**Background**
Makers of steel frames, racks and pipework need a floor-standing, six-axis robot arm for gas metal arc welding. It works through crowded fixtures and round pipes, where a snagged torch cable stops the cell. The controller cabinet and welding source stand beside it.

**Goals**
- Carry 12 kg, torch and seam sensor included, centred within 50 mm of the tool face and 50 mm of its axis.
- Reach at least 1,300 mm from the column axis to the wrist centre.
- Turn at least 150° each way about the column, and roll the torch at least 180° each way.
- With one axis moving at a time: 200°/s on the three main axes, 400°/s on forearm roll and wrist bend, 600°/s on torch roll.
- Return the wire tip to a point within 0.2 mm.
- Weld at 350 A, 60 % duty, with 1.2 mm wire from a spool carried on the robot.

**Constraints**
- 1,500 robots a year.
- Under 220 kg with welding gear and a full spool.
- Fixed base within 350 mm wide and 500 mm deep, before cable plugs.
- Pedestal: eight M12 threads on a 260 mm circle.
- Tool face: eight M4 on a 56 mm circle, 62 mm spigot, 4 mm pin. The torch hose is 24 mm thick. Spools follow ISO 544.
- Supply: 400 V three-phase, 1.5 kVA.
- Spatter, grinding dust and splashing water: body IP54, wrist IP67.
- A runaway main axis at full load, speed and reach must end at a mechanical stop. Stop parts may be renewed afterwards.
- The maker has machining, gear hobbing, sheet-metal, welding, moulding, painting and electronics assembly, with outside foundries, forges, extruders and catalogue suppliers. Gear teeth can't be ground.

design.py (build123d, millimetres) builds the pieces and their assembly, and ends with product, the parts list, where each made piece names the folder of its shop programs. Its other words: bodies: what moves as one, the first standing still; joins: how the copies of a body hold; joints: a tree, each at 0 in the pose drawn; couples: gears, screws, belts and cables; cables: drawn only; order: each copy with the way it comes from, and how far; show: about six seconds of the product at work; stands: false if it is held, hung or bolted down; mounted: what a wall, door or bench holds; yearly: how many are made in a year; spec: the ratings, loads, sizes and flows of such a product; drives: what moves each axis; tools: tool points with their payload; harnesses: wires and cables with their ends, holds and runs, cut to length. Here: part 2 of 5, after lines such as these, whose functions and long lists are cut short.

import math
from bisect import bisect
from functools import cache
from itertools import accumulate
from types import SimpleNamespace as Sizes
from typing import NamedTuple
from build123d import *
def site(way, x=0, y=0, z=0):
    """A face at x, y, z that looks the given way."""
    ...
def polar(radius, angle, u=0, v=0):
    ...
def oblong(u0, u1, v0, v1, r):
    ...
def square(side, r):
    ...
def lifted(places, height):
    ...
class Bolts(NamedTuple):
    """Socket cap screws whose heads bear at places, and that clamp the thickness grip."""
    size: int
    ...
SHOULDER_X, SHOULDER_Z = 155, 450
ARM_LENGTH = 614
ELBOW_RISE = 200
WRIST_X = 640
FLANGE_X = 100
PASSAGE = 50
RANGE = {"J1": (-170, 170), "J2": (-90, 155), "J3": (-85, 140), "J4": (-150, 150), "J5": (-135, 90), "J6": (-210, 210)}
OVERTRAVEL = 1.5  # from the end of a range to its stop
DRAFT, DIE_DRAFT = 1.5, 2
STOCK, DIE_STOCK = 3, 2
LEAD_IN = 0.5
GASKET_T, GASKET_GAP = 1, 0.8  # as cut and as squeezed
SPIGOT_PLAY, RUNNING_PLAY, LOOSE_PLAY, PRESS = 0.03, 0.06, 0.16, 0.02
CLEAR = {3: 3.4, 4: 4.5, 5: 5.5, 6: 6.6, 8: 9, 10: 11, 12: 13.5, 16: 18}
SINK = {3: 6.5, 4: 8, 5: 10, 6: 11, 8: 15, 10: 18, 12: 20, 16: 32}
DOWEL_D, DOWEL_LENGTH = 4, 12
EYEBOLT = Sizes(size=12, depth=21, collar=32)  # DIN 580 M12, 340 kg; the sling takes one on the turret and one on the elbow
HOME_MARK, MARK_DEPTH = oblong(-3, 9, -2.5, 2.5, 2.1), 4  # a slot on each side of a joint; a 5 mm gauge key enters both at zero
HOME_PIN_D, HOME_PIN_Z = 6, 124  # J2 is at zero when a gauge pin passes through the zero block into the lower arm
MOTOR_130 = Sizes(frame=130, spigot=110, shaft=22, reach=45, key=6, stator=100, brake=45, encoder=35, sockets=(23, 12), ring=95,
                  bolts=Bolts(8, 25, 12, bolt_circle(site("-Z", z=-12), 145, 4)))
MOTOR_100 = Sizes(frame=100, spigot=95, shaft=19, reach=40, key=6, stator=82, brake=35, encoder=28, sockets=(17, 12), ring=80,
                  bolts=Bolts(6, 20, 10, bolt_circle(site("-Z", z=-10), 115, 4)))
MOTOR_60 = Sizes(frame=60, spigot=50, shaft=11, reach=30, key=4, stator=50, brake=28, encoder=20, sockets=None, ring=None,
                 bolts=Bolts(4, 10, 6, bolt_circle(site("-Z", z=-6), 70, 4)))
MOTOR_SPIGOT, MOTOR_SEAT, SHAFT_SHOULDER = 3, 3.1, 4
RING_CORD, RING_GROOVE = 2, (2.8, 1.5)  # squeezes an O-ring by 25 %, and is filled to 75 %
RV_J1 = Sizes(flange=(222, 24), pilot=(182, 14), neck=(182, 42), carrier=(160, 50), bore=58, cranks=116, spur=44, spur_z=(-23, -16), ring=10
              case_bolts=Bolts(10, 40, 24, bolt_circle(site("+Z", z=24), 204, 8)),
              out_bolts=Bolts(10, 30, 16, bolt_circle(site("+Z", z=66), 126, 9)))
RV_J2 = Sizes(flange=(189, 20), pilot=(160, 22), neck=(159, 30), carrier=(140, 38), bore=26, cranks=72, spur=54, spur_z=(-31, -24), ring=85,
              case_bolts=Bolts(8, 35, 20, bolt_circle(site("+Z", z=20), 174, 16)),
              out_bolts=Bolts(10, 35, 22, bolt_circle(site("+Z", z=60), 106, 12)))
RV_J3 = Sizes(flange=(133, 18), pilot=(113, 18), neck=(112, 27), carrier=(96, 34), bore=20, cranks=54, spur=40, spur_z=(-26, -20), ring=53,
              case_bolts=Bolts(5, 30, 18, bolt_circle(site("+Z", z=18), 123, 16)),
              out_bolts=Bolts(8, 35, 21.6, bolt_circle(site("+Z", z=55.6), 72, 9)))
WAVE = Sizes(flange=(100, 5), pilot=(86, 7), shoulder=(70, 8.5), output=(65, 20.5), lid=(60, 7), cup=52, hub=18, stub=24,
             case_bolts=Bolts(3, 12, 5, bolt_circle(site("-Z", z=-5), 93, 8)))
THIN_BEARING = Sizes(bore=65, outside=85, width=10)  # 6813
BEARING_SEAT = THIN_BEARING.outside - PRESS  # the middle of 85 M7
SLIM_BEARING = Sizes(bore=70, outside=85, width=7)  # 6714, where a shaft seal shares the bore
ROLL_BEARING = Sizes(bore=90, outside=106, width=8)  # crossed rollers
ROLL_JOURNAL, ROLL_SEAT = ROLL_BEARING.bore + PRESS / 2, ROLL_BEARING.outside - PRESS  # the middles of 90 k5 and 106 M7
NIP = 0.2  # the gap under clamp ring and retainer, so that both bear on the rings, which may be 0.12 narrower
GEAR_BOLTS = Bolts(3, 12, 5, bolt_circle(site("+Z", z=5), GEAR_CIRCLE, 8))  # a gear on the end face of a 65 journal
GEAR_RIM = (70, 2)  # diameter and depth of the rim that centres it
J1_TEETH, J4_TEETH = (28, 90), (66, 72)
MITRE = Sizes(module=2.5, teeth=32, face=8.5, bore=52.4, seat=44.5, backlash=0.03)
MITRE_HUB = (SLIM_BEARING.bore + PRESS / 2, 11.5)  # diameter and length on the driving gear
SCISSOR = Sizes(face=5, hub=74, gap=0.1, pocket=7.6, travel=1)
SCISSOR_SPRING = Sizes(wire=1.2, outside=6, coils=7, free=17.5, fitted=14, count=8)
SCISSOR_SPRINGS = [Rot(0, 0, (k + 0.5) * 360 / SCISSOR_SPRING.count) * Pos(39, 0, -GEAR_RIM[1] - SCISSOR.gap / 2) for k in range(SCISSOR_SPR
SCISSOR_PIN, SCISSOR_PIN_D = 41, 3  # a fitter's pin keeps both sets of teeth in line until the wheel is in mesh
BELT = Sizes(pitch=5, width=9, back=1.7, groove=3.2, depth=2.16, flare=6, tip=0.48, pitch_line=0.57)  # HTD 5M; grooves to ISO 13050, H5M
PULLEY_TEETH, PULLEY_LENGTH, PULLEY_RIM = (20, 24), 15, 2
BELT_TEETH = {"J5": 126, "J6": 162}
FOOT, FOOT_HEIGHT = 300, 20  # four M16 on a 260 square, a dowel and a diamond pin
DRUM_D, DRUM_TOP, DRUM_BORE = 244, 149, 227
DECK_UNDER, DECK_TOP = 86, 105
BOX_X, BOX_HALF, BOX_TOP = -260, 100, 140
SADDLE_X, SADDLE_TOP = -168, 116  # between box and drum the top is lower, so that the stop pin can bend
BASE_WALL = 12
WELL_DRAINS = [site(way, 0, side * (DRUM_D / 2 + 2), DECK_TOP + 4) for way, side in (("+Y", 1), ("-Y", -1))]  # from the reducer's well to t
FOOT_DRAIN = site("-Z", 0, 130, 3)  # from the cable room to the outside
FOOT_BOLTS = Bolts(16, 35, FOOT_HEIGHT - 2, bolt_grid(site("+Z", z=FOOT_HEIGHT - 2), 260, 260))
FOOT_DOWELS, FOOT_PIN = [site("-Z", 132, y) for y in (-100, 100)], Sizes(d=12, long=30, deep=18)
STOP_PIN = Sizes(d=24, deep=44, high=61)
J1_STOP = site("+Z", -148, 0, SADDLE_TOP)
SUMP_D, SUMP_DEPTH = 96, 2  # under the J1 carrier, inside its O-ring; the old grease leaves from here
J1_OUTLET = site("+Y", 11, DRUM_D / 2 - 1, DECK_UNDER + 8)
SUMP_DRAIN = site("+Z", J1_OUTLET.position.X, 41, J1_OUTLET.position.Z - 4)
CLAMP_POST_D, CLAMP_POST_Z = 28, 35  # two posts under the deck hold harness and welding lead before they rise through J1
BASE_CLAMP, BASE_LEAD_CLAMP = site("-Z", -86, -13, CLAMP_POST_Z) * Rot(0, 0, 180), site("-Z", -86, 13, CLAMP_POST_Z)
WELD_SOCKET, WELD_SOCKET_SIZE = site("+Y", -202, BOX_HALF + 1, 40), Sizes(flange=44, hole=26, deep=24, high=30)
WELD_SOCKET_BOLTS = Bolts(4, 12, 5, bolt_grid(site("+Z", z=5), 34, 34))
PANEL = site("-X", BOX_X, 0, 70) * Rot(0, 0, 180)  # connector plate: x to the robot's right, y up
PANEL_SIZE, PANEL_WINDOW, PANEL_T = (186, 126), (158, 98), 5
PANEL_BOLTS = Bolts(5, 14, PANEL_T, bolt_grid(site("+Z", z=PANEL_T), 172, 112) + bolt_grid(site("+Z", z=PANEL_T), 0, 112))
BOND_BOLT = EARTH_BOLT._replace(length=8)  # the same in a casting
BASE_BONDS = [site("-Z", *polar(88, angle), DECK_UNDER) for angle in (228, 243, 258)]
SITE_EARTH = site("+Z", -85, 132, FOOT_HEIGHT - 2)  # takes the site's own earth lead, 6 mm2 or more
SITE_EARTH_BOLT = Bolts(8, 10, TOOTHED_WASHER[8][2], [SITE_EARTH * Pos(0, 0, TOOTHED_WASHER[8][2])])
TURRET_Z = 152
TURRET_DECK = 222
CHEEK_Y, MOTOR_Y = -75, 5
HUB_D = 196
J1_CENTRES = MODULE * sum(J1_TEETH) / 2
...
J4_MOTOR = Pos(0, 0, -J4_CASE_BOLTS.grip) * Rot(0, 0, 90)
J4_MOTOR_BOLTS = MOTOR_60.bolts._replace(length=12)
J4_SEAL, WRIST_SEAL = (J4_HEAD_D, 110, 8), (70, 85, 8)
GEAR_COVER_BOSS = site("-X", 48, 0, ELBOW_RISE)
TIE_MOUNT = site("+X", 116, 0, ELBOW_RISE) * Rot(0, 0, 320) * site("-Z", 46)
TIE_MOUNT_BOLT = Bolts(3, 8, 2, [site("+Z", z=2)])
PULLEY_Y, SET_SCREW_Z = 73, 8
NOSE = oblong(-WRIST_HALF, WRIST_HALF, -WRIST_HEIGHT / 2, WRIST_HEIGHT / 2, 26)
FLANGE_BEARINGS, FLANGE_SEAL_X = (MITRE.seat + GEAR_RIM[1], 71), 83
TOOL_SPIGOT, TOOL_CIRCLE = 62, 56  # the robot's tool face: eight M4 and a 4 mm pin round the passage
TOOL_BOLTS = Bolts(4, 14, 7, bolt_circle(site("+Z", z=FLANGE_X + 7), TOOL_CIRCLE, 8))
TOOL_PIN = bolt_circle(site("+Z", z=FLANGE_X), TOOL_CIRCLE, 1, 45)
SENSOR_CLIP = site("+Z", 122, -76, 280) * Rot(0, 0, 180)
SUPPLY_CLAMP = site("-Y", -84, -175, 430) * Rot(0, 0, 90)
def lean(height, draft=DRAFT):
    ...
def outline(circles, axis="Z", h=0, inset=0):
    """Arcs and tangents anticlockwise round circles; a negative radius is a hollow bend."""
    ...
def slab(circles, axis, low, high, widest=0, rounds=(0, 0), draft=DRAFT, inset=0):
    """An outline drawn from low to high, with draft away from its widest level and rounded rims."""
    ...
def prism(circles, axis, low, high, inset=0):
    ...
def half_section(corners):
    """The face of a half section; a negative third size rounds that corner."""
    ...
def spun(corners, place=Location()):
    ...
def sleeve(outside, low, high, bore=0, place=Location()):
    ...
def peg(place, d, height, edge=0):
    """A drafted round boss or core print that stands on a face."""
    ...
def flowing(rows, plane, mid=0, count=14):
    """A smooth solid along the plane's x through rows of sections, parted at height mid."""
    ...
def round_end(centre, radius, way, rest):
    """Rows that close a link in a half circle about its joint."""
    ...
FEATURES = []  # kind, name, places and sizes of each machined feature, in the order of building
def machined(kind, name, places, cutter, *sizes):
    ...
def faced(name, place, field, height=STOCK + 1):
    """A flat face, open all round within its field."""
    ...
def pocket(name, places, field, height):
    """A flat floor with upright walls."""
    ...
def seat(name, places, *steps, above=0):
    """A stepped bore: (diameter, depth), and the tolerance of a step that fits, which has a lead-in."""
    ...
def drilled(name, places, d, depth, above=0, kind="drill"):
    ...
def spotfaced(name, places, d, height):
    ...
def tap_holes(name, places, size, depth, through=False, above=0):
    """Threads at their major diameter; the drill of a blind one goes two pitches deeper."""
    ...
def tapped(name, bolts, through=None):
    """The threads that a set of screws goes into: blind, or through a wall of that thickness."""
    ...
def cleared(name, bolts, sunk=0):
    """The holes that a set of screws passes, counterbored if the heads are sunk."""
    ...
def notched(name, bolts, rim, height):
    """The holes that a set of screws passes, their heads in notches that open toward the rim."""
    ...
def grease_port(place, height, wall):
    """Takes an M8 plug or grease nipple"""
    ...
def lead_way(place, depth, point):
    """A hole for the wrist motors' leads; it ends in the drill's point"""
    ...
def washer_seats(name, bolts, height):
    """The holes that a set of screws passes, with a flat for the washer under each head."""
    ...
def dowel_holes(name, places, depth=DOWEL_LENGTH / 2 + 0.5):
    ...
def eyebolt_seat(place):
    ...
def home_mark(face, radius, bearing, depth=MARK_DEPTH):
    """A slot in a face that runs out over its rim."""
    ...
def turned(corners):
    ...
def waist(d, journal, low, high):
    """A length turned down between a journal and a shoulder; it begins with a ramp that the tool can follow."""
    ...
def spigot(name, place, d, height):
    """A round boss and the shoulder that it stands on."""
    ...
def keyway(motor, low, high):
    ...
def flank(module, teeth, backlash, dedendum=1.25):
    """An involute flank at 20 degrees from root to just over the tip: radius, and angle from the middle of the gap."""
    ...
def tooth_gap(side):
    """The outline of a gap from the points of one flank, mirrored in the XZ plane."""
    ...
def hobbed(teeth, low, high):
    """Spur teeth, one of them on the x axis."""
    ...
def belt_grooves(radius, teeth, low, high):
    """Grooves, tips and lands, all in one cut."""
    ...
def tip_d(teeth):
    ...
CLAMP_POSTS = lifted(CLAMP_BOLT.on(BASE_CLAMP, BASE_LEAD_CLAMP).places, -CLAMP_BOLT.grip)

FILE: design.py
@cache
def base_body():
    with BuildPart() as body:
        add(slab(oblong(BOX_X - 6, -60, -BOX_HALF - 4, BOX_HALF + 4, 12), "Z", -STOCK, BOX_TOP, -STOCK, (0, 4)))
        add(slab(oblong(SADDLE_X, 0, -FOOT / 2, FOOT / 2, 12), "Z", SADDLE_TOP + 2, DRUM_TOP, DRUM_TOP, (4, 0)), mode=Mode.SUBTRACT)
        add(slab(square(FOOT, 18), "Z", -STOCK, FOOT_HEIGHT, -STOCK, (0, 3)))
        revolve(half_section([(0, 10), (276, 10), (276, FOOT_HEIGHT - 1), (DRUM_D + 6, FOOT_HEIGHT + 2, -12),
                              (DRUM_D, DRUM_TOP + STOCK), (0, DRUM_TOP + STOCK)]), Axis.Z)
        well = DRUM_BORE - 2 * STOCK
        revolve(half_section([(0, DECK_TOP + STOCK), (well - 3, DECK_TOP + STOCK, -5), (well, 160), (0, 160)]), Axis.Z, mode=Mode.SUBTRACT)
    return body.part


@cache
def base_core():
    """The cable room under the deck and in the connector box"""
    low, half = -STOCK, PANEL_WINDOW[0] / 2
    with BuildPart() as core:
        revolve(half_section([(0, low - 20), (218, low - 20), (220, low), (215, DECK_UNDER - STOCK, -10), (52, DECK_UNDER - STOCK),
                              (50, 125), (0, 125)]), Axis.Z)
        add(slab(oblong(BOX_X + 14, SADDLE_X - BASE_WALL, -BOX_HALF + BASE_WALL, BOX_HALF - BASE_WALL, 12), "Z", 9, BOX_TOP - BASE_WALL, low, (4, 6)))
        add(slab(oblong(SADDLE_X - 44, -60, -74, 74, 12), "Z", 10, DECK_UNDER - 8, low, (3, 6)))
        add(prism(oblong(-half, half, 70 - PANEL_WINDOW[1] / 2, 70 + PANEL_WINDOW[1] / 2, 8), "X", BOX_X - 12, BOX_X + 30))
        add(peg(J1_STOP * Rot(180, 0, 0), 2 * STOP_PIN.d + 8, STOP_PIN.deep + 10, 6), mode=Mode.SUBTRACT)
        tall = DECK_UNDER - CLAMP_POST_Z
        add([peg(place, CLAMP_POST_D, tall + STOCK, 2) for place in lifted(CLAMP_POSTS, -tall)], mode=Mode.SUBTRACT)
    return core.part


def make_base():
    rv, floor, socket = RV_J1, DRUM_TOP - TURRET_Z + RV_J1.carrier[1], WELD_SOCKET_SIZE
    with BuildPart() as base:
        add(base_body())
        add(base_core(), mode=Mode.SUBTRACT)
        faced("foot", site("-Z"), square(600, 10))
        seat("deck underside", site("-Z", z=DECK_UNDER - STOCK - 1), (150, STOCK + 1), (TUBE_D + 2 * RING_GROOVE[1], STOCK + 1 + RING_GROOVE[0]),
             (TUBE_D, 28, "H7"))
        tapped("cable tube screws", TUBE_BOLTS)
        spotfaced("clamp seats", CLAMP_POSTS, CLAMP_POST_D - 2, STOCK + 1)
        tapped("clamp screws", CLAMP_BOLT.on(BASE_CLAMP, BASE_LEAD_CLAMP))
        drilled("dowel holes", FOOT_DOWELS, FOOT_PIN.d, FOOT_HEIGHT, kind="ream")
        pocket("drain", FOOT_DRAIN, oblong(-5, 5, -30, 30, 4.5), FOOT_DRAIN.position.Z)
        spotfaced("earth screws", BASE_BONDS, 18, STOCK + 1)
        tapped("earth screws", BOND_BOLT.on(*BASE_BONDS))
        faced("drum rim", site("+Z", z=DRUM_TOP), square(330, 10))
        home_mark(site("+Z", z=DRUM_TOP), DRUM_D / 2, 90)
        seat("reducer well", site("+Z", z=DRUM_TOP), (DRUM_BORE, DRUM_TOP - DECK_TOP), (rv.carrier[0], floor, "H7"), (SUMP_D, floor + SUMP_DEPTH))
        spotfaced("sump drain", SUMP_DRAIN, SINK[5], DECK_TOP - SUMP_DRAIN.position.Z)
        grease_port(J1_OUTLET, STOCK + 1, J1_OUTLET.position.Y - SUMP_DRAIN.position.Y - 1)
        cleared("carrier bolts", rv.out_bolts.on(J1_REDUCER).from_behind()._replace(grip=rv.out_bolts.grip + STOCK))
        drilled("drain holes", WELL_DRAINS, CLEAR[6], 14)
        spotfaced("earth bolt", SITE_EARTH, SINK[12], 3)
        tapped("earth bolt", SITE_EARTH_BOLT)
        cleared("foot bolts", FOOT_BOLTS, sunk=3)
        spotfaced("stop pin", J1_STOP, SINK[16], STOCK)
        drilled("stop pin", J1_STOP, STOP_PIN.d, STOP_PIN.deep, kind="ream")
        pocket("weld socket seat", WELD_SOCKET, square(socket.flange + 6, 11), STOCK + 1)
        drilled("weld socket", WELD_SOCKET, socket.hole, socket.deep)
        tapped("weld socket screws", WELD_SOCKET_BOLTS.on(WELD_SOCKET))
        faced("plate face", PANEL, square(240, 10), 8)
        tapped("plate screws", PANEL_BOLTS.on(PANEL))
    return base.part


# ================================================================ turret
def stop_block(end):
    """The root of the block for that end of J2's range; x runs along it, and its face lies square to the dog's at half stroke."""
    way, block = math.copysign(1, end), STOP_BLOCK
    bearing = J2_DOG.bearing - end - way * (OVERTRAVEL + J2_DOG.half_angle + math.degrees(block.stroke / 2 / J2_DOG.radius))
    return (site("-Y", SHOULDER_X, block.y, SHOULDER_Z) * Rot(0, 0, bearing) * Pos(J2_DOG.radius, 0) * Rot(0, 0, way * 90)
            * Pos(block.stroke / 2 - block.long, 0))


def j3_lug():
    """The outline of the lug that the stop pin meets just past the lower end of J3's range."""
    radius, bearing = J3_STOP
    angle = bearing - RANGE["J3"][0] + OVERTRAVEL + math.degrees(2 * math.asin((J3_STOP_PIN.d + LUG_D) / 4 / radius))
    return [(*polar(radius, angle), LUG_D / 2 + 2), (*polar(74, angle + LUG_TAIL), LUG_D / 2 - 2)]


def feeder_lug(r=10):
    """The outline of the feeder's pad; its rear face meets the stop pin squarely, just past the upper end of J3's range."""
    bearing, aside = J3_STOP[1] - RANGE["J3"][1] - OVERTRAVEL, J3_STOP_PIN.d / 2 + r - lean(J3_LUG_Y)
    return [(-6, 50, r), (-6, 87, r), *((*polar(aside, bearing - 90, *polar(radius, bearing)), r) for radius in (105, 54))]


STOP_BLOCKS, J3_LUG = [stop_block(end) for end in RANGE["J2"]], j3_lug()


def j2_lug(r=5):
    """The outline of the lug between the two blocks, as cast."""
    half = STOP_BLOCK.wide / 2 - r
    corners = [(root * Pos(STOCK - r, side * half)).position for root in STOP_BLOCKS for side in (-1, 1)]
    return [(corner.X, corner.Z, r) for corner in corners]


J2_LUG, J2_LUG_PAD = j2_lug(), oblong(-10, 28, -STOP_BLOCK.wide / 2, STOP_BLOCK.wide / 2, 5)


@cache
def turret_body():
    with BuildPart() as body:
        add(flowing(TURRET_ROWS, Plane.ZX))
        add(prism(MOTOR_BAY, "X", -200, 300), mode=Mode.SUBTRACT)
        add(slab(CHEEK_BACK, "Y", -100, 200, draft=-DRAFT), mode=Mode.SUBTRACT)
        revolve(half_section(TURRET_DRUM), Axis.Z)
        add(slab(oblong(-150, 150, 130, TURRET_Z - 5.5, 2), "Y", -150, 150, draft=-1.2), mode=Mode.SUBTRACT)
        add(spun([(0, CHEEK_Y - STOCK), (HUB_D - 4, CHEEK_Y - STOCK), (HUB_D, 0), (HUB_D - 1, MOTOR_Y + STOCK, -7), (0, MOTOR_Y + STOCK)],
                 site("+Y", SHOULDER_X, 0, SHOULDER_Z) * Rot(0, 0, 90)))
        add(slab(oblong(PAD_BACK, -60, 180, TURRET_DECK + 10, 10), "Y", -68, 68, rounds=(6, 6)))  # J1 motor pad
        add(slab(REEL_PAD, "Y", 0, REEL_Y + STOCK, rounds=(0, 4), inset=-3))
        add(slab(oblong(90, 180, *J1_DOG_Z, 4), "Y", -50, 50) & prism(J1_DOG, "Z", TURRET_Z, TURRET_DECK))
        eye = TURRET_EYE.position
        add(slab(oblong(eye.X - 20, eye.X + 20, eye.Z - 20, eye.Z + 2, 4), "Y", eye.Y - 18, eye.Y + 18, rounds=(2, 2)))
        add(slab(J2_LUG, "Y", STOP_BLOCK.y - STOP_BLOCK.thick, -40, rounds=(2, 0)))
        add([slab(J2_LUG_PAD, "Z", -20, 2, -20, (0, 1.5), inset=-1).moved(root) for root in STOP_BLOCKS])  # a pad under each block's screws
    return body.part


@cache
def turret_core():
    """The bowl round the J1 motor and the harness"""
    with BuildPart() as core:
        add(flowing(BOWL_ROWS, Plane.ZX, count=8))
        add(prism([(0, 415, -25), (200, 385, 25), (200, 520, 25), (-120, 520, 25), (-120, 455, 25)], "X", -200, 300), mode=Mode.SUBTRACT)
        add(sleeve(HUB_D - 6, -90, MOTOR_Y + STOCK, place=site("+Y", SHOULDER_X, 0, SHOULDER_Z) * Rot(0, 0, -90)), mode=Mode.SUBTRACT)
        revolve(half_section(TURRET_DOME_ROOM), Axis.Z)
        add(slab(oblong(PAD_BACK - 30, -20, TURRET_DECK + 2, 340, 12), "Y", -56, 56, rounds=(6, 6)))
        add(slab(CHEEK_WEB, "Y", CHEEK_Y, CHEEK_WEB_Y, CHEEK_Y, (6, 6)), mode=Mode.SUBTRACT)
        revolve(half_section([(0, 120), (176, 124), (176, 165), (162, 165), (162, 195, -5), (64, 195), (64, 240), (0, 240)]), Axis.Z)
        add(turret_hub_core(), mode=Mode.SUBTRACT)
    return core.part


@cache
def turret_hub_core():
    """The room for the J2 reducer and its input gear"""
    return spun([(0, -100), (142, -100), (145, -43), (143, -17, -6), (56, -17), (54, 28), (0, 28)], site("+Y", SHOULDER_X, 0, SHOULDER_Z))


def make_turret():
    deck = site("+Z", z=TURRET_DECK)
    motor_face = site("+Y", SHOULDER_X, MOTOR_Y, SHOULDER_Z)
    with BuildPart() as turret:
        add(turret_body())
        add([turret_core(), turret_hub_core()], mode=Mode.SUBTRACT)
        faced("J1 face", J1_REDUCER, square(270, 10), 7)
        seat("J1 reducer and gears", J1_REDUCER, (RV_J1.pilot[0], 16, "H7"), (168, 46), (BEARING_SEAT, 56, "JS7"), (78, 59))
        tapped("J1 case bolts", RV_J1.case_bolts.on(J1_REDUCER))
        pocket("deck", deck, oblong(PAD_BACK - 12, -32, -54, 54, 11), 8)
        tapped("lead clamp screw", PAD_CLAMP_BOLT.on(PAD_CLAMP))
        seat("J1 motor", deck * Pos(-J1_CENTRES, 0), (MOTOR_100.spigot, MOTOR_SEAT, "H7"), (52, 51))
        seat("tube seal", deck * Pos(0, 0, 5), (80, 5), (TUBE_SEAL[1], 5 + TUBE_SEAL[2], "H7"), (67, 17))
        tapped("J1 motor bolts", MOTOR_100.bolts.on(J1_MOTOR))
        grease_port(J1_GREASE, 6, 24)
        pocket("harness bracket seat", STAND, oblong(-38, 14, -30, 12, 11), 6)
        tapped("harness bracket screws", STAND_BOLTS.on(STAND))
        pocket("clamp seat", TURRET_CLAMP, oblong(-52, 48, -33, 14, 11), 50)
        tapped("clamp screw", CLAMP_BOLT.on(TURRET_CLAMP), through=16)
        pocket("bowl clamp seat", BOWL_CLAMP, oblong(-14, 14, -36, 16, 11), 6)
        tapped("bowl clamp screw", CLAMP_BOLT.on(BOWL_CLAMP))
        pocket("zero block seat", ZERO_BLOCK, oblong(-34, 38, -10, 10, 7), 4)
        tapped("zero block screws", ZERO_BLOCK_BOLTS.on(ZERO_BLOCK))
        seat("J2 reducer", J2_REDUCER * Pos(0, 0, STOCK), (HUB_D, STOCK), (RV_J2.pilot[0], STOCK + 24, "H7"), (148, STOCK + 35), above=1)
        tapped("J2 case bolts", RV_J2.case_bolts.on(J2_REDUCER))
        pocket("stop block seats", STOP_BLOCKS, oblong(0, 42, -36, 36, 11), STOP_BLOCK.thick + 1)
        tapped("stop block screws", STOP_BLOCK.bolts.on(*STOP_BLOCKS))
        pocket("J2 motor face", motor_face, square(MOTOR_130.frame + 4, 11), 22)
        seat("J2 motor", motor_face, (MOTOR_130.spigot, MOTOR_SEAT, "H7"), (60, 24))
        tapped("J2 motor bolts", MOTOR_130.bolts.on(J2_MOTOR))
        grease_port(J2_GREASE, 8, 36)
        eyebolt_seat(TURRET_EYE)
        home_mark(J1_REDUCER, DRUM_D / 2, -90)
        faced("reel pad", site("+Y", 15, REEL_Y, 221), square(110, 10))
        tapped("reel bracket bolts", REEL_BOLTS)
    return turret.part


# ================================================================ lower arm
ARM_STOP = site("+Y", polar(*J3_STOP)[0], -104, ARM_LENGTH + polar(*J3_STOP)[1])
ARM_PLUGS = [site("+Y", x, -110, z) for x, z in CORE_HOLES]


def j2_dog(r=4):
    """The outline of the dog, whose two faces point at the joint."""
    inner, outer = (J2_DOG.radius + side * (STOP_BLOCK.wide / 2 - r) for side in (-1, 1))
    faces = [(radius, J2_DOG.bearing + side * J2_DOG.half_angle, side) for radius, side in ((inner, -1), (outer, -1), (outer, 1), (inner, 1))]
    return [(*polar(r, bearing - side * 90, *polar(radius, bearing)), r) for radius, bearing, side in faces]


@cache
def lower_arm_body():
    rows = round_end(0, ARM_ENDS[0], -1, ARM_FOOT_ROW) + ARM_ROWS + round_end(ARM_LENGTH, ARM_ENDS[1], 1, ARM_HEAD_ROW)
    with BuildPart() as body:
        add(flowing(rows, Plane.ZX, ARM_PARTING, 44))
        add(slab(ARM_FOOT_POCKET, "Y", -200, ARM_FOOT_FLOOR, -200, (0, 5), 4, -4), mode=Mode.SUBTRACT)
        add(slab(ARM_HEAD_POCKET, "Y", -200, ARM_HEAD_FLOOR, -200, (0, 5), 4, -4), mode=Mode.SUBTRACT)
        for face, d in zip((ARM_FOOT, ARM_HEAD), ARM_BOSSES):
            add(peg(face * Pos(0, 0, -15), d, 15 + STOCK))
        add(slab(j2_dog(), "Y", ARM_PARTING, J2_DOG.y, ARM_PARTING, (0, 2)))
        pin = ARM_STOP.position
        add(peg(site("-Y", pin.X, ARM_PARTING, pin.Z), J3_STOP_PIN.d + 16, J3_STOP_PIN.deep + 6 + ARM_PARTING - pin.Y, 4))  # backs the stop pin
    return body.part


@cache
def lower_arm_core():
    """The harness tunnel, and the two core holes in the inner face."""
    with BuildPart() as core:
        add(flowing(TUNNEL_ROWS, Plane.ZX, -133))
        add([peg(place * Pos(0, 0, -16), CORE_HOLE_D - 4, 40) for place in ARM_PLUGS])
    return core.part


def make_lower_arm():
    with BuildPart() as arm:
        add(lower_arm_body())
        add(lower_arm_core(), mode=Mode.SUBTRACT)
        for name, face, rv, boss, above in zip(("J2", "J3"), (ARM_FOOT, ARM_HEAD), (RV_J2, RV_J3), ARM_BOSSES, (7, SPRUE_STUB)):
            seat(f"{name} carrier", face, (boss + 1, 0), (rv.carrier[0], 3, "H7"), above=above)
        seat("core plugs", ARM_PLUGS, (CORE_HOLE_D, 10, "H7"), above=7)
        seat("J3 stop pin", ARM_STOP, (J3_STOP_PIN.d + 8, 0), (J3_STOP_PIN.d, J3_STOP_PIN.deep, "H7"), above=5)
        drilled("home pin", site("+Y", 0, -110, HOME_PIN_Z), HOME_PIN_D, 12, 2, "ream")
        home_mark(ARM_HEAD, ARM_ENDS[1] - 5, 0, 2 * MARK_DEPTH)
        pocket("zero plate seats", ARM_ZEROS, ZERO_SEAT, 5)
        tapped("zero plates", ZERO_BOLTS.on(*ARM_ZEROS))
        tap_holes("accessory holes", ARM_TAPS, 6, 13, through=True, above=2)
        washer_seats("J2 carrier bolts", RV_J2.out_bolts.on(J2_ON_ARM), 4)
        washer_seats("J3 carrier bolts", RV_J3.out_bolts.on(J3_ON_ARM), 4)
        grease_port(ARM_GREASE, 3, 20)
        pocket("clamp seats", ARM_CLAMPS, CLAMP_FOOT, 4)
        tapped("clamp screws", CLAMP_BOLT.on(*ARM_CLAMPS))
        pocket("earth lug seat", ARM_BOND, oblong(-7, 7, -7, 20, 6.5), 4)
        tapped("earth screw", BOND_BOLT.on(ARM_BOND))
        pocket("seams", ARM_SEAMS, ARM_SEAM, 4)
        pocket("supply clamp seat", SUPPLY_CLAMP, CLAMP_FOOT, 5)
        tapped("supply clamp screw", CLAMP_BOLT.on(SUPPLY_CLAMP), through=10)
    return arm.part


# ================================================================ elbow
def motor_box(back, inset=0):
    box = MOTOR_BOX
    side = oblong(back - box.corner, box.front, box.low, box.high, box.corner)
    side[1] = (box.front - box.crown, box.high - box.crown, box.crown)
    return slab(side, "Y", box.out + inset, box.over - inset, rounds=(box.edge - inset, box.edge - inset), inset=inset)


def behind(x):
    """What lies behind a drafted rear face of the elbow."""
    return slab(oblong(-60, x, 90, 310, 5), "Y", -200, 80, draft=-1)


@cache
def elbow_body():
    with BuildPart() as body:
        add(motor_box(80))
        add(spun([(0, 80), (BARREL_D, 80), (BARREL_D, BARREL_FRONT + STOCK - 1), (0, BARREL_FRONT + STOCK + 1)], site("+X", z=ELBOW_RISE) * Rot(0, 0, 180)))
        add(behind(BARREL_BACK - 6), mode=Mode.SUBTRACT)
        add(flowing(STRUT_ROWS, Plane.ZX))
        add(slab(square(MOTOR_100.frame + 16, 16), "Z", -60, -STOCK, -60, (0, 3)).moved(J3_MOTOR * Pos(0, 0, 0.5)), mode=Mode.SUBTRACT)
        add(spun([(0, SKIRT_Y - STOCK), (ELBOW_HUB_D - 5, SKIRT_Y - STOCK), (ELBOW_HUB_D, 0), (ELBOW_HUB_D - 1, MOTOR_Y + STOCK, -7),
                  (0, MOTOR_Y + STOCK)], site("+Y") * Rot(0, 0, 180)))
        lug_root = tuple(0.75 * size for size in J3_LUG[0])
        add(slab([*J3_LUG, lug_root], "Y", J3_LUG_Y, -2, rounds=(3, 0)))
        add(spun([(0, -30), (46, -30), (EYEBOLT.collar - 2, 2), (0, 2)], ELBOW_EYE))
        add(slab(ELBOW_RECESS, "Y", 40, 50, 50, draft=10, inset=-1), mode=Mode.SUBTRACT)
        add(slab(feeder_lug(), "Y", J3_LUG_Y, 0, rounds=(3, 0)))  # feeder pad and rear stop
        add([peg(ELBOW_CAP * Pos(0, 0, -30), ELBOW_CAP_D + 3, 30 + STOCK), peg(ELBOW_PORT * Pos(0, 0, -30), 51, 30 + STOCK)])
    return body.part


@cache
def elbow_core():
    """The rooms of barrel, motor box and strut"""
    axis = site("+X", z=ELBOW_RISE)
    with BuildPart() as core:
        add(motor_box(56, MOTOR_BOX.wall))
        add(prism([(0, ELBOW_RISE, BARREL_BORE / 2 + 8), (-16, 290, 48)], "X", 122, 230), mode=Mode.SUBTRACT)
        add(spun([(0, 56), (BARREL_BORE, 56), (BARREL_BORE, 204, -5), (96, 204), (96, 250), (0, 252)], axis))
        add(behind(62), mode=Mode.SUBTRACT)
        add(slab(STRUT_ROOM, "Y", -42, 34, rounds=(6, 6)))
        add(slab([(0, 0, 8), (16, 0, 12)], "Z", -14, 2, -14).moved(TIE_MOUNT), mode=Mode.SUBTRACT)
        port = ELBOW_CAP.position
        add([peg(site(way, port.X, 0, port.Z), ELBOW_PORT_D - 2, 76) for way in ("+Y", "-Y")])
    return core.part


@cache
def elbow_hub_core():
    """The room for the J3 reducer and its input gear"""
    return spun([(0, -120), (129, -120), (132, -72), (107, -72), (107, -43), (80, -43), (80, -14), (44, -14), (42, 28), (0, 28)], site("+Y"))

def make_elbow_housing():
    motor_face, barrel_face = J3_MOTOR * Rot(180, 0, 0), J4_FRONT * Pos(0, 0, -NIP)
    with BuildPart() as elbow:
        add(elbow_body())
        add([elbow_core(), elbow_hub_core()], mode=Mode.SUBTRACT)
        skirt = site("-Y", y=SKIRT_Y)
        faced("skirt", skirt, square(170, 10))
        seat("J3 reducer", skirt, (RV_J3.flange[0] + 4, 27), (RV_J3.pilot[0], 47, "H7"), (110, 56))
        tapped("J3 case bolts", RV_J3.case_bolts.on(J3_REDUCER))
        spotfaced("harness port", ELBOW_PORT, 50, STOCK + 1)
        drilled("harness port", ELBOW_PORT, ELBOW_PORT_D, 15)
        pocket("J3 motor face", motor_face, square(MOTOR_100.frame + 4, 11), 6)
        seat("J3 motor", motor_face, (MOTOR_100.spigot, MOTOR_SEAT, "H7"), (48, 21))
        tapped("J3 motor bolts", MOTOR_100.bolts.on(J3_MOTOR))
        faced("cap face", ELBOW_CAP, square(76, 10))
        seat("cap hole", ELBOW_CAP, (ELBOW_PORT_D, 15))
        tapped("cap screws", ELBOW_CAP_BOLTS.on(ELBOW_CAP))
        faced("barrel front", barrel_face, square(150, 10), 6)
        seat("J4 bearing", barrel_face, (ROLL_SEAT, barrel_face.position.X - J4_BEARING_X, "JS7"), (101, 22))
        tapped("retainer screws", RETAINER_BOLTS.on(J4_FRONT))
        pocket("rear face about the J4 bore", site("-X", BARREL_BACK, 0, ELBOW_RISE), oblong(-200, 80, -96, 90, 11), 14)
        tapped("gear plate screws", GEAR_PLATE_BOLTS)
        dowel_holes("gear plate dowels", GEAR_PLATE_DOWELS)
        spotfaced("tie mount and earth screw", [TIE_MOUNT, ELBOW_BOND], 19, STOCK + 1)
        tapped("tie mount", TIE_MOUNT_BOLT.on(TIE_MOUNT))
        tapped("earth screw", BOND_BOLT.on(ELBOW_BOND))
        spotfaced("user's threads", BOX_SCREWS.places, 14, 8)
        tapped("user's threads", BOX_SCREWS, through=MOTOR_BOX.wall)
        eyebolt_seat(ELBOW_EYE)
        home_mark(skirt, ARM_ENDS[1] - 5, 0)
        spotfaced("J3 lead port", J3_PORT, SMALL_PORT_D + 6, 62)
        drilled("J3 lead port", J3_PORT, SMALL_PORT_D, 22)
        pocket("feeder pad", FEEDER_PAD, oblong(-52, 36, -85, 25, 11), 6)
        tapped("feeder bracket screws", FEEDER_FOOT_BOLTS.on(FEEDER_PAD))
        pocket("clamp seat", [ELBOW_CLAMP, SENSOR_CLIP], CLAMP_FOOT, 4)
        tapped("clamp screw", CLAMP_BOLT.on(ELBOW_CLAMP, SENSOR_CLIP), through=MOTOR_BOX.wall)
        pocket("zero plate seat", ELBOW_ZERO, ZERO_SEAT, 4)
        tapped("zero plate", ZERO_BOLTS.on(ELBOW_ZERO))
        grease_port(J3_GREASE, 3, 39)
    return elbow.part


# ================================================================ forearm
def belt_motor_x(joint, teeth):
    """Where a wrist motor stands so that its belt is taut."""
    small, large = (n * BELT.pitch / math.tau for n in teeth)
    span = BELT_TEETH[joint] * BELT.pitch - math.pi * (small + large)
    centres = (span + math.sqrt(span ** 2 - 8 * (large - small) ** 2)) / 4
    return WRIST_X - math.sqrt(centres ** 2 - WRIST_MOTOR_Z ** 2)


J5_MOTOR = site("-Y", belt_motor_x("J5", PULLEY_TEETH), -MOTOR_FLOOR, WRIST_MOTOR_Z) * Rot(0, 0, 180)
J6_MOTOR = site("+Y", belt_motor_x("J6", PULLEY_TEETH[1:] * 2), MOTOR_FLOOR, WRIST_MOTOR_Z)
J5_REDUCER, J6_REDUCER = site("+Y", WRIST_X, -PRONG_FLOOR), site("-Y", WRIST_X, PRONG_FLOOR)
RIM_INSET = lean(FORK_HALF)


def cover_bolts(side):
    """The screws round the rim of a side cover; side is 1 on the left and -1 on the right."""
    middle = outline(FOREARM_SIDE, "Y", side * COVER_SCREW_Y, RIM_INSET + RIM / 2)
    points = [middle.closest_points(Vector(x, side * COVER_SCREW_Y, z))[0] for x, z in COVER_SCREWS]
    return Bolts(4, 14, COVER_SCREW_Y - FORK_HALF, [site("+Y" if side > 0 else "-Y", round(p.X, 1), p.Y, round(p.Z, 1)) for p in points])


@cache
def forearm_body():
    half = FORK_HALF + STOCK
    with BuildPart() as body:
        add(slab(FOREARM_SIDE, "Y", -half, half))
        add(flowing(ROOT_ROWS, Plane.XZ, count=10))
        add(spun([(0, ROOT_X - STOCK - 1), (BARREL_D, ROOT_X - STOCK + 1), (BARREL_D, 252), (110, 266), (0, 266)], site("+X") * Rot(0, 0, 90)))
        for low, high, rounds in ((PRONG_FLOOR + 2, 80, (2, 0)), (-80, -PRONG_FLOOR - 2, (0, 2))):  # belt pockets
            add(slab(FOREARM_SIDE, "Y", low, high, low * 2, rounds, inset=RIM_INSET + RIM - 0.2), mode=Mode.SUBTRACT)
    return body.part


@cache
def forearm_core():
    """The fork's gap, and the throat that leads the torch cable into it."""
    with BuildPart() as core:
        add(prism([(CROTCH_X + FORK_GAP, 0, FORK_GAP), (800, 0, FORK_GAP)], "Z", -120, 200))
        add(prism([(MOUTH_X + 38, 0, 38), (600, 0, 38)], "Z", -120, 0))
        add(slab(oblong(200, 730, -90, 146, 20), "Y", -70, 70), mode=Mode.INTERSECT)
        add(spun([(0, 208), (PASSAGE - 6, 209), (PASSAGE - 6, ROOT_X + 16), (THROAT_D, ROOT_X + 16), (THROAT_D, 432), (THROAT_D + 28, 486), (0, 486)],
                 site("+X") * Rot(0, 0, 90)))
        add(slab(DUCT_RIB, "Y", -DUCT_HALF - DUCT_WALL, DUCT_HALF + DUCT_WALL, rounds=(3, 3)), mode=Mode.SUBTRACT)
    return core.part


@cache
def forearm_motor_core():
    """The room of the two wrist motors, with a window for each on both sides"""
    rear, front, z = J6_MOTOR.position.X, J5_MOTOR.position.X, WRIST_MOTOR_Z
    with BuildPart() as core:
        add([slab(oblong(x - 35, x + 35, z - 33, z + 33, 8), "Y", -88, 88) for x in (rear, front)])
        add(slab(oblong(rear, front, z - 32, z + 32, 8), "Y", -45, 45))
        add(slab(DUCT, "Y", -DUCT_HALF, DUCT_HALF, rounds=(2, 2)))
    return core.part


def make_forearm():
    root = site("-X", ROOT_X)
    with BuildPart() as forearm:
        add(forearm_body())
        add([forearm_core(), forearm_motor_core()], mode=Mode.SUBTRACT)
        for side, way, reducer, motor in ((-1, "-Y", J5_REDUCER, J5_MOTOR), (1, "+Y", J6_REDUCER, J6_MOTOR)):
            faced("cover face", site(way, 470, side * FORK_HALF), square(500, 10))
            floor = PRONG_FLOOR - SHIM_T * (reducer is J6_REDUCER)
            seat("wrist reducer", site(way, WRIST_X, side * FORK_HALF), (WAVE.flange[0] + 2, FORK_HALF - floor), (WAVE.pilot[0], FORK_HALF - FORK_GAP + 1, "H7"))
            tapped("wrist reducer screws", WAVE.case_bolts.on(reducer * Pos(0, 0, PRONG_FLOOR - floor)), through=floor - FORK_GAP)
            long, wide = MOTOR_PLATE
            pocket("motor plate seat", motor, oblong(-long / 2 - 2, long / 2 + 2, -wide / 2 - 1, wide / 2 + 1, 6.5), FORK_HALF - MOTOR_FLOOR)
            tapped("motor plate screws", MOTOR_PLATE_BOLTS.on(motor))
            tapped("cover screws", cover_bolts(side))
        faced("root face", root, square(150, 10), 6)
        seat("J4 shaft", root, (J4_HEAD_D, 3, "H7"), (PASSAGE, 42))
        cleared("root bolts", ROOT_BOLTS.from_behind())
        lead_way(site("-X", ROOT_X + 3, 0, ROOT_WAY), 28, 2.3)
        machined("back face", "root bolt seat", site("-X", ROOT_X + 13), sleeve(THROAT_D - 1, -4, 0), THROAT_D - 1, 4, PASSAGE)
        home_mark(root, BARREL_D / 2, 0)
        home_mark(site("-Z", WRIST_X, -PRONG_FLOOR, -62), 4, -90, 3)
        spotfaced("user's threads", PRONG_SCREWS.places, SINK[4], 6)
        tapped("user's threads", PRONG_SCREWS)
    return forearm.part


# ================================================================ wrist
def wrist_hollow():
    front = WRIST_FACE + DIE_STOCK
    return spun([(0, WRIST_BACK + 7), (80, WRIST_BACK + 7, -3), (81.5, 47), (SLEEVE_D - 8, 47), (SLEEVE_D - 4, front), (0, front)], site("+X"))


@cache
def wrist_body_blank():
    front, half = WRIST_FACE + DIE_STOCK, WRIST_HALF + 6
    across = oblong(-half, half, -WRIST_HEIGHT / 2, WRIST_HEIGHT / 2, 30)
    with BuildPart() as blank:
        add(prism([(0, 0, CHEEK_R), (front, 0, CHEEK_R + 4)], "Y", -70, 70))
        add(slab(across, "X", -60, front - 10, front, draft=DIE_DRAFT, inset=0.6), mode=Mode.INTERSECT)
        add(slab(oblong(-SLOT_HALF + 1, SLOT_HALF - 1, -90, 90, 8), "X", -60, WRIST_BACK + 20, -60, draft=DIE_DRAFT), mode=Mode.SUBTRACT)
        add(slab(across, "X", WRIST_BACK, front, front, (24, 0), DIE_DRAFT))
        add(wrist_hollow(), mode=Mode.SUBTRACT)
    return blank.part


def make_wrist_body():
    face, left, right = site("+X", WRIST_FACE), site("+Y", y=WRIST_HALF), site("-Y", y=-WRIST_HALF)
    with BuildPart() as wrist:
        add(wrist_body_blank())
        faced("nose face", face, square(150, 10))
        seat("flange housing and gear", face, (SLEEVE_D, WRIST_FACE - 45, "H7"), (86, WRIST_FACE - WRIST_BACK - WRIST_WALL), (GUIDE_D, 59, "H7"))
        tapped("nose screws", NOSE_BOLTS.on(site("+X")))
        dowel_holes("nose diamond pin", site("+X") * NOSE_PIN, NOSE_PIN_DEPTH)
        faced("left cheek", left, square(200, 10), 7)
        seat("J6 gear, bearing and seal", left, (BEARING_SEAT, WRIST_HALF - SLOT_HALF - WRIST_WALL, "JS7"))
        cleared("cheek cover screws", CHEEK_COVER_BOLTS.on(CHEEK_COVER)._replace(grip=WRIST_WALL))
        spotfaced("J5 screws", WRIST_BOLTS.under_washers().places, SINK[4], 69)
        faced("right cheek", right, square(200, 10), 7)
        seat("J5 reducer output", right, (WAVE.output[0], WRIST_HALF - MITRE.seat, "H7"))
        cleared("J5 screws", WRIST_BOLTS.from_behind())
        dowel_holes("J5 diamond pin", J5_PIN)
        tap_holes("user's threads", WRIST_TAPS, 4, 7)
        grease_port(J6_GREASE, 8, 28)
        home_mark(site("-Z", z=-CHEEK_R), WRIST_HALF - 3, 90, 2)
        pocket("cable slot", site("-X", WRIST_BACK), oblong(-SLOT_HALF, SLOT_HALF, -70, 70, 11), 78)
    return wrist.part


def flange_housing_hollow():
    front = NOSE_X + DIE_STOCK
    return spun([(0, FLANGE_BEARINGS[0] - DIE_STOCK), (72, FLANGE_BEARINGS[0] - DIE_STOCK), (76, front), (0, front)])


@cache
def flange_housing_blank():
    front, back = NOSE_X + DIE_STOCK, WRIST_FACE + SHIM_T - DIE_STOCK
    with BuildPart() as blank:
        add(slab(NOSE, "Z", back, front, front, draft=DIE_DRAFT))
        revolve(half_section([(0, FLANGE_BEARINGS[0] - DIE_STOCK), (SLEEVE_D + 3, FLANGE_BEARINGS[0] - DIE_STOCK), (SLEEVE_D + 6, back), (0, back)]), Axis.Z)
        add(flange_housing_hollow(), mode=Mode.SUBTRACT)
    return blank.part


def make_flange_housing():
    front, (rear, forward), shoulder = site("+Z", z=NOSE_X), FLANGE_BEARINGS, WRIST_FACE + SHIM_T
    with BuildPart() as housing:
        add(flange_housing_blank())
        faced("front", front, square(150, 10), 7)
        seat("front bearing and seal", front, (BEARING_SEAT, NOSE_X - forward, "JS7"), (79, 37))
        cleared("nose screws", NOSE_BOLTS, sunk=6)
        home_mark(front, 49, -90, 2)
        faced("sleeve end", site("-Z", z=rear), square(110, 10))
        seat("rear bearing", site("-Z", z=rear), (BEARING_SEAT, THIN_BEARING.width, "JS7"))
        spigot("sleeve", site("-Z", z=shoulder), SLEEVE_D - SPIGOT_PLAY, shoulder - rear)
        dowel_holes("diamond pin", NOSE_PIN * site("-Z", z=SHIM_T), DOWEL_LENGTH - NOSE_PIN_DEPTH)
    return housing.part


def make_mesh_shim():
    with BuildPart() as shim:
        extrude(Face(outline(NOSE, inset=0.5)), SHIM_T)
        drilled("sleeve", site("+Z", z=SHIM_T), SLEEVE_D + 1, SHIM_T)
        drilled("nose screws", lifted(NOSE_BOLTS.places, -WRIST_FACE), CLEAR[5], NOSE_BOLTS.grip)
        drilled("diamond pin", lifted([NOSE_PIN], SHIM_T - WRIST_FACE), CLEAR[DOWEL_D], SHIM_T)
    return shim.part


def make_drive_shim():
    with BuildPart() as shim:  # under the J6 reducer; its thickness is chosen to bring the driving gear's apex onto the axis
        add(sleeve(WAVE.flange[0] + 1, 0, SHIM_T, WAVE.pilot[0] + 0.4))
        drilled("screws", lifted(WAVE.case_bolts.places, -WAVE.case_bolts.grip), CLEAR[3], SHIM_T)
    return shim.part


def make_preload_shim():
    with BuildPart() as shim:  # its thickness is chosen to take the play out of the flange's bearings
        add(sleeve(WRIST_SEAL[0] + 2, 0, SHIM_T, THIN_BEARING.bore + 0.4))
    return shim.part


def make_tool_flange():
    shoulder, floor = FLANGE_BEARINGS[1] + THIN_BEARING.width + SHIM_T, GUIDE_END + 0.6
    with BuildPart() as flange:
        turned([(PASSAGE, floor), (MITRE.bore, floor), (MITRE.bore, MITRE.seat, 0.3),
                (THIN_BEARING.bore, MITRE.seat, LEAD_IN), (THIN_BEARING.bore, shoulder), (WRIST_SEAL[0], shoulder),
                (WRIST_SEAL[0], FLANGE_X - 5, 1), (TOOL_SPIGOT - SPIGOT_PLAY, FLANGE_X - 5), (TOOL_SPIGOT - SPIGOT_PLAY, FLANGE_X, 0.3), (PASSAGE, FLANGE_X, 0.3)])
        tapped("tool screws", TOOL_BOLTS)
        dowel_holes("tool pin", TOOL_PIN, DOWEL_LENGTH / 2)
        low, high = GUIDE_SEAL.x - GUIDE_SEAL.wide / 2, GUIDE_SEAL.x + GUIDE_SEAL.wide / 2
        FEATURES.append(("groove", "seal groove", [], (GUIDE_SEAL.groove, low, high)))
        add(sleeve(GUIDE_SEAL.groove, low, high), mode=Mode.SUBTRACT)
        home_mark(site("+Z", z=FLANGE_X - 5), WRIST_SEAL[0] / 2 + 1, -90, 2)
        tapped("gear screws", GEAR_BOLTS.on(site("-Z", z=MITRE.seat)))
    return flange.part


def mitre_point(across, up, share=1.0):
    """A point of the back cone, measured from the pitch circle, and drawn toward the apex to a share of the cone distance."""
    pitch, slant = MITRE.module * MITRE.teeth / 2, up * math.sqrt(0.5)
    return Vector(share * (pitch + slant), share * across, MITRE.seat - share * (pitch - slant))


def mitre_flank():
    """One flank on the developed back cone: across the gap, and up from the pitch circle."""
    teeth = MITRE.teeth * math.sqrt(2)
    points = [polar(r, a) for r, a in flank(MITRE.module, teeth, MITRE.backlash, 1.2)]
    return [(across, up - MITRE.module * teeth / 2) for up, across in points]


MITRE_TOE = 1 - MITRE.face / (MITRE.module * MITRE.teeth * math.sqrt(0.5))
MITRE_BACK = mitre_point(0, -5.5)


def mitre_gear(rim, deep):
    back = MITRE_BACK
    heel, toe, front = (mitre_point(0, up, share) for up, share in ((MITRE.module, 1), (MITRE.module, MITRE_TOE), (-3.4, MITRE_TOE)))
    with BuildPart() as gear:
        turned([(MITRE.bore, 0), (THIN_BEARING.bore, 0), (THIN_BEARING.bore, -deep, 0.3), (rim, -deep), (rim, back.Z),
                *((2 * p.X, p.Z) for p in (back, heel, toe, front)), (2 * front.X, GEAR_BOLTS.grip), (MITRE.bore, GEAR_BOLTS.grip)])
        gap = Solid.make_loft([tooth_gap([mitre_point(*p, share) for p in mitre_flank()]) for share in (MITRE_TOE - 0.02, 1.02)], ruled=True)
        with PolarLocations(0, MITRE.teeth):
            add(gap, mode=Mode.SUBTRACT)
        cleared("gear screws", GEAR_BOLTS)
    return gear.part


def make_mitre_gear():
    return mitre_gear(*GEAR_RIM)


def make_mitre_drive_gear():
    """Its long hub centres it on the reducer's journal, and carries the left cheek's bearing and seal"""
    return mitre_gear(*MITRE_HUB)


def make_cable_guide():
    """Lines the passage, and is the land of the gear room's inner seal; wall and flange keep it captive"""
    wall, tight = WRIST_BACK + WRIST_WALL, GUIDE_D + 3 * PRESS
    with BuildPart() as guide:
        turned([(PASSAGE, WRIST_BACK, 1.5), (tight, WRIST_BACK, LEAD_IN), (tight, wall), (GUIDE_D + 4, wall), (GUIDE_D + 4, wall + 3),
                (GUIDE_NOSE, wall + 3), (GUIDE_NOSE, GUIDE_END, LEAD_IN), (PASSAGE, GUIDE_END)])
    return guide.part


def plate(long, wide, thickness, radius=5):
    extrude(Face(outline(oblong(-long / 2, long / 2, -wide / 2, wide / 2, radius))), thickness)


def make_cheek_cover():
    with BuildPart() as cover:
        extrude(Face(outline(CHEEK_COVER_EDGE)), CHEEK_COVER_T)
        tapped("screws", CHEEK_COVER_BOLTS, through=CHEEK_COVER_T)
    return cover.part


def make_cheek_gasket():
    with BuildPart() as gasket:  # shuts the driver holes in the gear room's wall, with about 6 mm of land round each
        with BuildSketch():
            add(Face(outline(CHEEK_COVER_EDGE)))
            add(Face(outline(CHEEK_WINDOW)), mode=Mode.SUBTRACT)
            with Locations([(place.position.X, place.position.Y) for place in CHEEK_COVER_BOLTS.places]):
                Circle(CLEAR[3] / 2, mode=Mode.SUBTRACT)
        extrude(amount=GASKET_T)
    return gasket.part


# ================================================================ forearm covers and belt drives
def side_cover_shell(side, inset, wall, edge):
    near, far = side * (FORK_HALF + GASKET_GAP - DIE_STOCK), side * (COVER_HALF - wall)
    return slab(FOREARM_SIDE, "Y", *sorted((near, far)), near, (0, edge)[::side], DIE_DRAFT, RIM_INSET + inset)


def side_cover_hollow(side):
    return side_cover_shell(side, RIM + 0.5, COVER_WALL, 6)


@cache
def side_cover_blank(side):
    with BuildPart() as blank:
        add(side_cover_shell(side, 0, 0, 14))
        add(side_cover_hollow(side), mode=Mode.SUBTRACT)
    return blank.part


def side_cover(side):
    with BuildPart() as cover:
        add(side_cover_blank(side))
        faced("gasket face", site("-Y" if side > 0 else "+Y", 470, side * (FORK_HALF + GASKET_GAP)), square(500, 10), 7)
        notched("cover screws", cover_bolts(side), outline(FOREARM_SIDE, "Y", side * COVER_SCREW_Y), COVER_HALF - COVER_SCREW_Y)
        if side > 0:
            tapped("test port", COVER_PLUG, through=COVER_WALL)
    return cover.part


def make_left_cover():
    return side_cover(1)


def make_right_cover():
    return side_cover(-1)


def make_cover_gasket():
    with BuildPart() as gasket:
        with BuildSketch():
            add(Face(outline(FOREARM_SIDE, inset=RIM_INSET)))
            add(Face(outline(FOREARM_SIDE, inset=RIM_INSET + RIM)), mode=Mode.SUBTRACT)
            with Locations([(place.position.X, place.position.Z) for place in cover_bolts(1).places]):
                Circle(CLEAR[4] / 2, mode=Mode.SUBTRACT)
        extrude(amount=GASKET_T)
    return gasket.part


def make_motor_plate():
    with BuildPart() as slide:  # the slots set the belt's tension
        plate(*MOTOR_PLATE, MOTOR_PLATE_T, 6.5)
        with BuildSketch():
            Circle(MOTOR_60.spigot / 2 + 0.2)
            with Locations([(place.position.X, place.position.Y) for place in MOTOR_PLATE_BOLTS.places]):
                SlotCenterToCenter(3, CLEAR[4])
        extrude(amount=MOTOR_PLATE_T, mode=Mode.SUBTRACT)
        tapped("motor screws", MOTOR_60.bolts, through=MOTOR_PLATE_T)
    return slide.part


def pulley_radius(teeth):
    return teeth * BELT.pitch / math.tau - BELT.pitch_line


def pulley(teeth):
    """An HTD 5M pulley with one rim, a keyway and a set screw"""
    r, bore = pulley_radius(teeth), MOTOR_60.shaft
    blank = 2 * r + 0.3
    with BuildPart() as wheel:
        turned([(bore, 0, LEAD_IN), (2 * r + 6, 0, LEAD_IN), (2 * r + 6, PULLEY_RIM), (blank, PULLEY_RIM), (blank, PULLEY_LENGTH), (bore, PULLEY_LENGTH, LEAD_IN)])
        belt_grooves(r, teeth, PULLEY_RIM, PULLEY_LENGTH)
        keyway(MOTOR_60, 0, PULLEY_LENGTH)
        tap_holes("set screw", site("+Y", 0, r, SET_SCREW_Z), 4, r - bore / 2 + 0.5, through=True)
    return wheel.part


def make_small_pulley():
    return pulley(PULLEY_TEETH[0])


def make_large_pulley():
    return pulley(PULLEY_TEETH[1])


# ================================================================ J4 shaft and gear case
def make_j4_shaft():
    journal, step, front = SLIM_BEARING.bore, J4_SHAFT_END + GEAR_RIM[1] + NIP, ROOT_X + 3
    with BuildPart() as shaft:
        turned([(PASSAGE, J4_SHAFT_END, 0.3), (THIN_BEARING.bore, J4_SHAFT_END, LEAD_IN), (THIN_BEARING.bore, step), (journal, step, LEAD_IN),
                (journal, J4_SHOULDER_X), (ROLL_JOURNAL, J4_SHOULDER_X, LEAD_IN), (ROLL_JOURNAL, J4_BEARING_X + ROLL_BEARING.width),
                (J4_HEAD_D - SPIGOT_PLAY, J4_BEARING_X + ROLL_BEARING.width), (J4_HEAD_D - SPIGOT_PLAY, front, 1), (PASSAGE, front, 1)])
        waist(J4_WAIST, journal, J4_JOURNAL_END, J4_SHOULDER_X)  # the lead way opens clear of it
        tapped("gear screws", GEAR_BOLTS.on(site("-Z", z=J4_SHAFT_END)))
        tapped("clamp ring screws", CLAMP_RING_BOLTS.on(CLAMP_RING))
        tapped("forearm bolts", ROOT_BOLTS.on(site("+X").inverse()))
        drilled("lead way", site("+Z", 0, ROOT_WAY, front), ROOT_WAY_D, front - J4_SHOULDER_X)
    return shaft.part


def make_clamp_ring():
    notch = [(-10, -ROOT_WAY - 0.5, -2), (0, -ROOT_WAY, LEAD_BUSH.head / 2 + 0.4), (10, -ROOT_WAY - 0.5, -2)]
    with BuildPart() as ring:
        with BuildSketch():
            Circle(J4_HEAD_D / 2)
            add(Face(outline([(0, 0, SLIM_BEARING.bore / 2 + 0.5), *notch])), mode=Mode.SUBTRACT)
        extrude(amount=CLAMP_RING_T)
        cleared("screws", CLAMP_RING_BOLTS)
    return ring.part


def make_bearing_retainer():
    seal_floor, pilot = RETAINER_T - J4_SEAL[2], ROLL_BEARING.outside - LOOSE_PLAY
    with BuildPart() as retainer:
        turned([(101, -2), (pilot, -2, LEAD_IN), (pilot, 0), (BARREL_D, 0, LEAD_IN), (BARREL_D, RETAINER_T, 1), (J4_SEAL[1], RETAINER_T, LEAD_IN),
                (J4_SEAL[1], seal_floor), (101, seal_floor)])
        cleared("screws", RETAINER_BOLTS, sunk=5)
        home_mark(site("+Z", z=RETAINER_T), BARREL_D / 2, 0)
        tap_holes("rim holes", [Rot(0, 0, angle) * site("+X", BARREL_D / 2, 0, RETAINER_T / 2) for angle in (33, 45, 57)], 4, 6)
    return retainer.part


def make_j4_wheel():
    (rim, deep), tip = GEAR_RIM, tip_d(J4_TEETH[1])
    end, collar = J4_SHAFT_END - GEAR_COVER_BOSS.position.X, J4_END_FLOAT - deep
    with BuildPart() as wheel:
        turned([(PASSAGE, 0), (THIN_BEARING.bore, 0), (THIN_BEARING.bore, -deep, 0.3), (rim, -deep), (rim, collar),
                (J4_COLLAR_D, collar), (J4_COLLAR_D, 0), (tip, 0), (tip, 18), (WRIST_SEAL[0], 18),
                (WRIST_SEAL[0], end, 1), (64, end, 1), (64, GEAR_BOLTS.grip), (PASSAGE, GEAR_BOLTS.grip, LEAD_IN)])
        hobbed(J4_TEETH[1], 0, 18)
        cleared("screws", GEAR_BOLTS.from_behind())
    return wheel.part


def spring_pockets(way):
    """Each gear takes half of a scissor spring and bears on one of its ends; toward the other end its pocket is longer."""
    deep, half = SCISSOR_SPRING.outside / 2 + SCISSOR.gap, SCISSOR_SPRING.fitted / 2
    floors = [place * site(way) * Pos(0, 0, -deep) for place in SCISSOR_SPRINGS]
    pocket("spring pockets", floors, oblong(-SCISSOR.pocket / 2, SCISSOR.pocket / 2, -half, half + SCISSOR.travel, 1.05), deep)


def make_j4_scissor_gear():
    tip, bore = tip_d(J4_TEETH[0]), WAVE.output[0] + RUNNING_PLAY
    back, front = WAVE.shoulder[1] - WAVE.output[1] + SCISSOR.gap, -GEAR_RIM[1] - SCISSOR.gap
    with BuildPart() as gear:  # it rides on the reducer's journal, between its shoulder and the pinion
        turned([(bore, back, LEAD_IN), (SCISSOR.hub, back, LEAD_IN), (SCISSOR.hub, front - SCISSOR.face), (tip, front - SCISSOR.face), (tip, front), (bore, front, 0.3)])
        hobbed(J4_TEETH[0], front - SCISSOR.face, front)
        spring_pockets("+Z")
        drilled("fitter's pin", site("+Z", SCISSOR_PIN, 0, front), SCISSOR_PIN_D, SCISSOR.face)
    return gear.part


def make_scissor_spring():
    size = SCISSOR_SPRING
    with BuildPart() as spring:
        add(sleeve(size.outside, 0, size.fitted, size.outside - 2 * size.wire))
    return spring.part


def make_j4_pinion():
    deep, tip = GEAR_RIM[1], tip_d(J4_TEETH[0])
    with BuildPart() as pinion:
        turned([(PASSAGE, 0), (WAVE.output[0], 0), (WAVE.output[0], -deep, 0.3), (tip, -deep), (tip, 12), (72, 12, 1), (72, GEAR_BOLTS.grip), (PASSAGE, GEAR_BOLTS.grip)])
        hobbed(J4_TEETH[0], -deep, 12)
        spring_pockets("-Z")
        drilled("fitter's pin", site("-Z", SCISSOR_PIN, 0, -deep), SCISSOR_PIN_D, deep + 12)
        cleared("screws", GEAR_BOLTS)
    return pinion.part


def make_motor_adapter():
    front, back, floor = -WAVE.flange[1], -J4_CASE_BOLTS.grip, -WAVE.lid[1] - 0.5
    with BuildPart() as adapter:
        turned([(MOTOR_60.spigot, back, LEAD_IN), (WAVE.flange[0], back, LEAD_IN), (WAVE.flange[0], front, LEAD_IN), (WAVE.lid[0], front, LEAD_IN),
                (WAVE.lid[0], floor), (MOTOR_60.spigot, floor)])
        cleared("reducer screws", J4_CASE_BOLTS._replace(grip=ADAPTER_T))
        tapped("motor screws", J4_MOTOR_BOLTS.on(J4_MOTOR), through=ADAPTER_T)
    return adapter.part
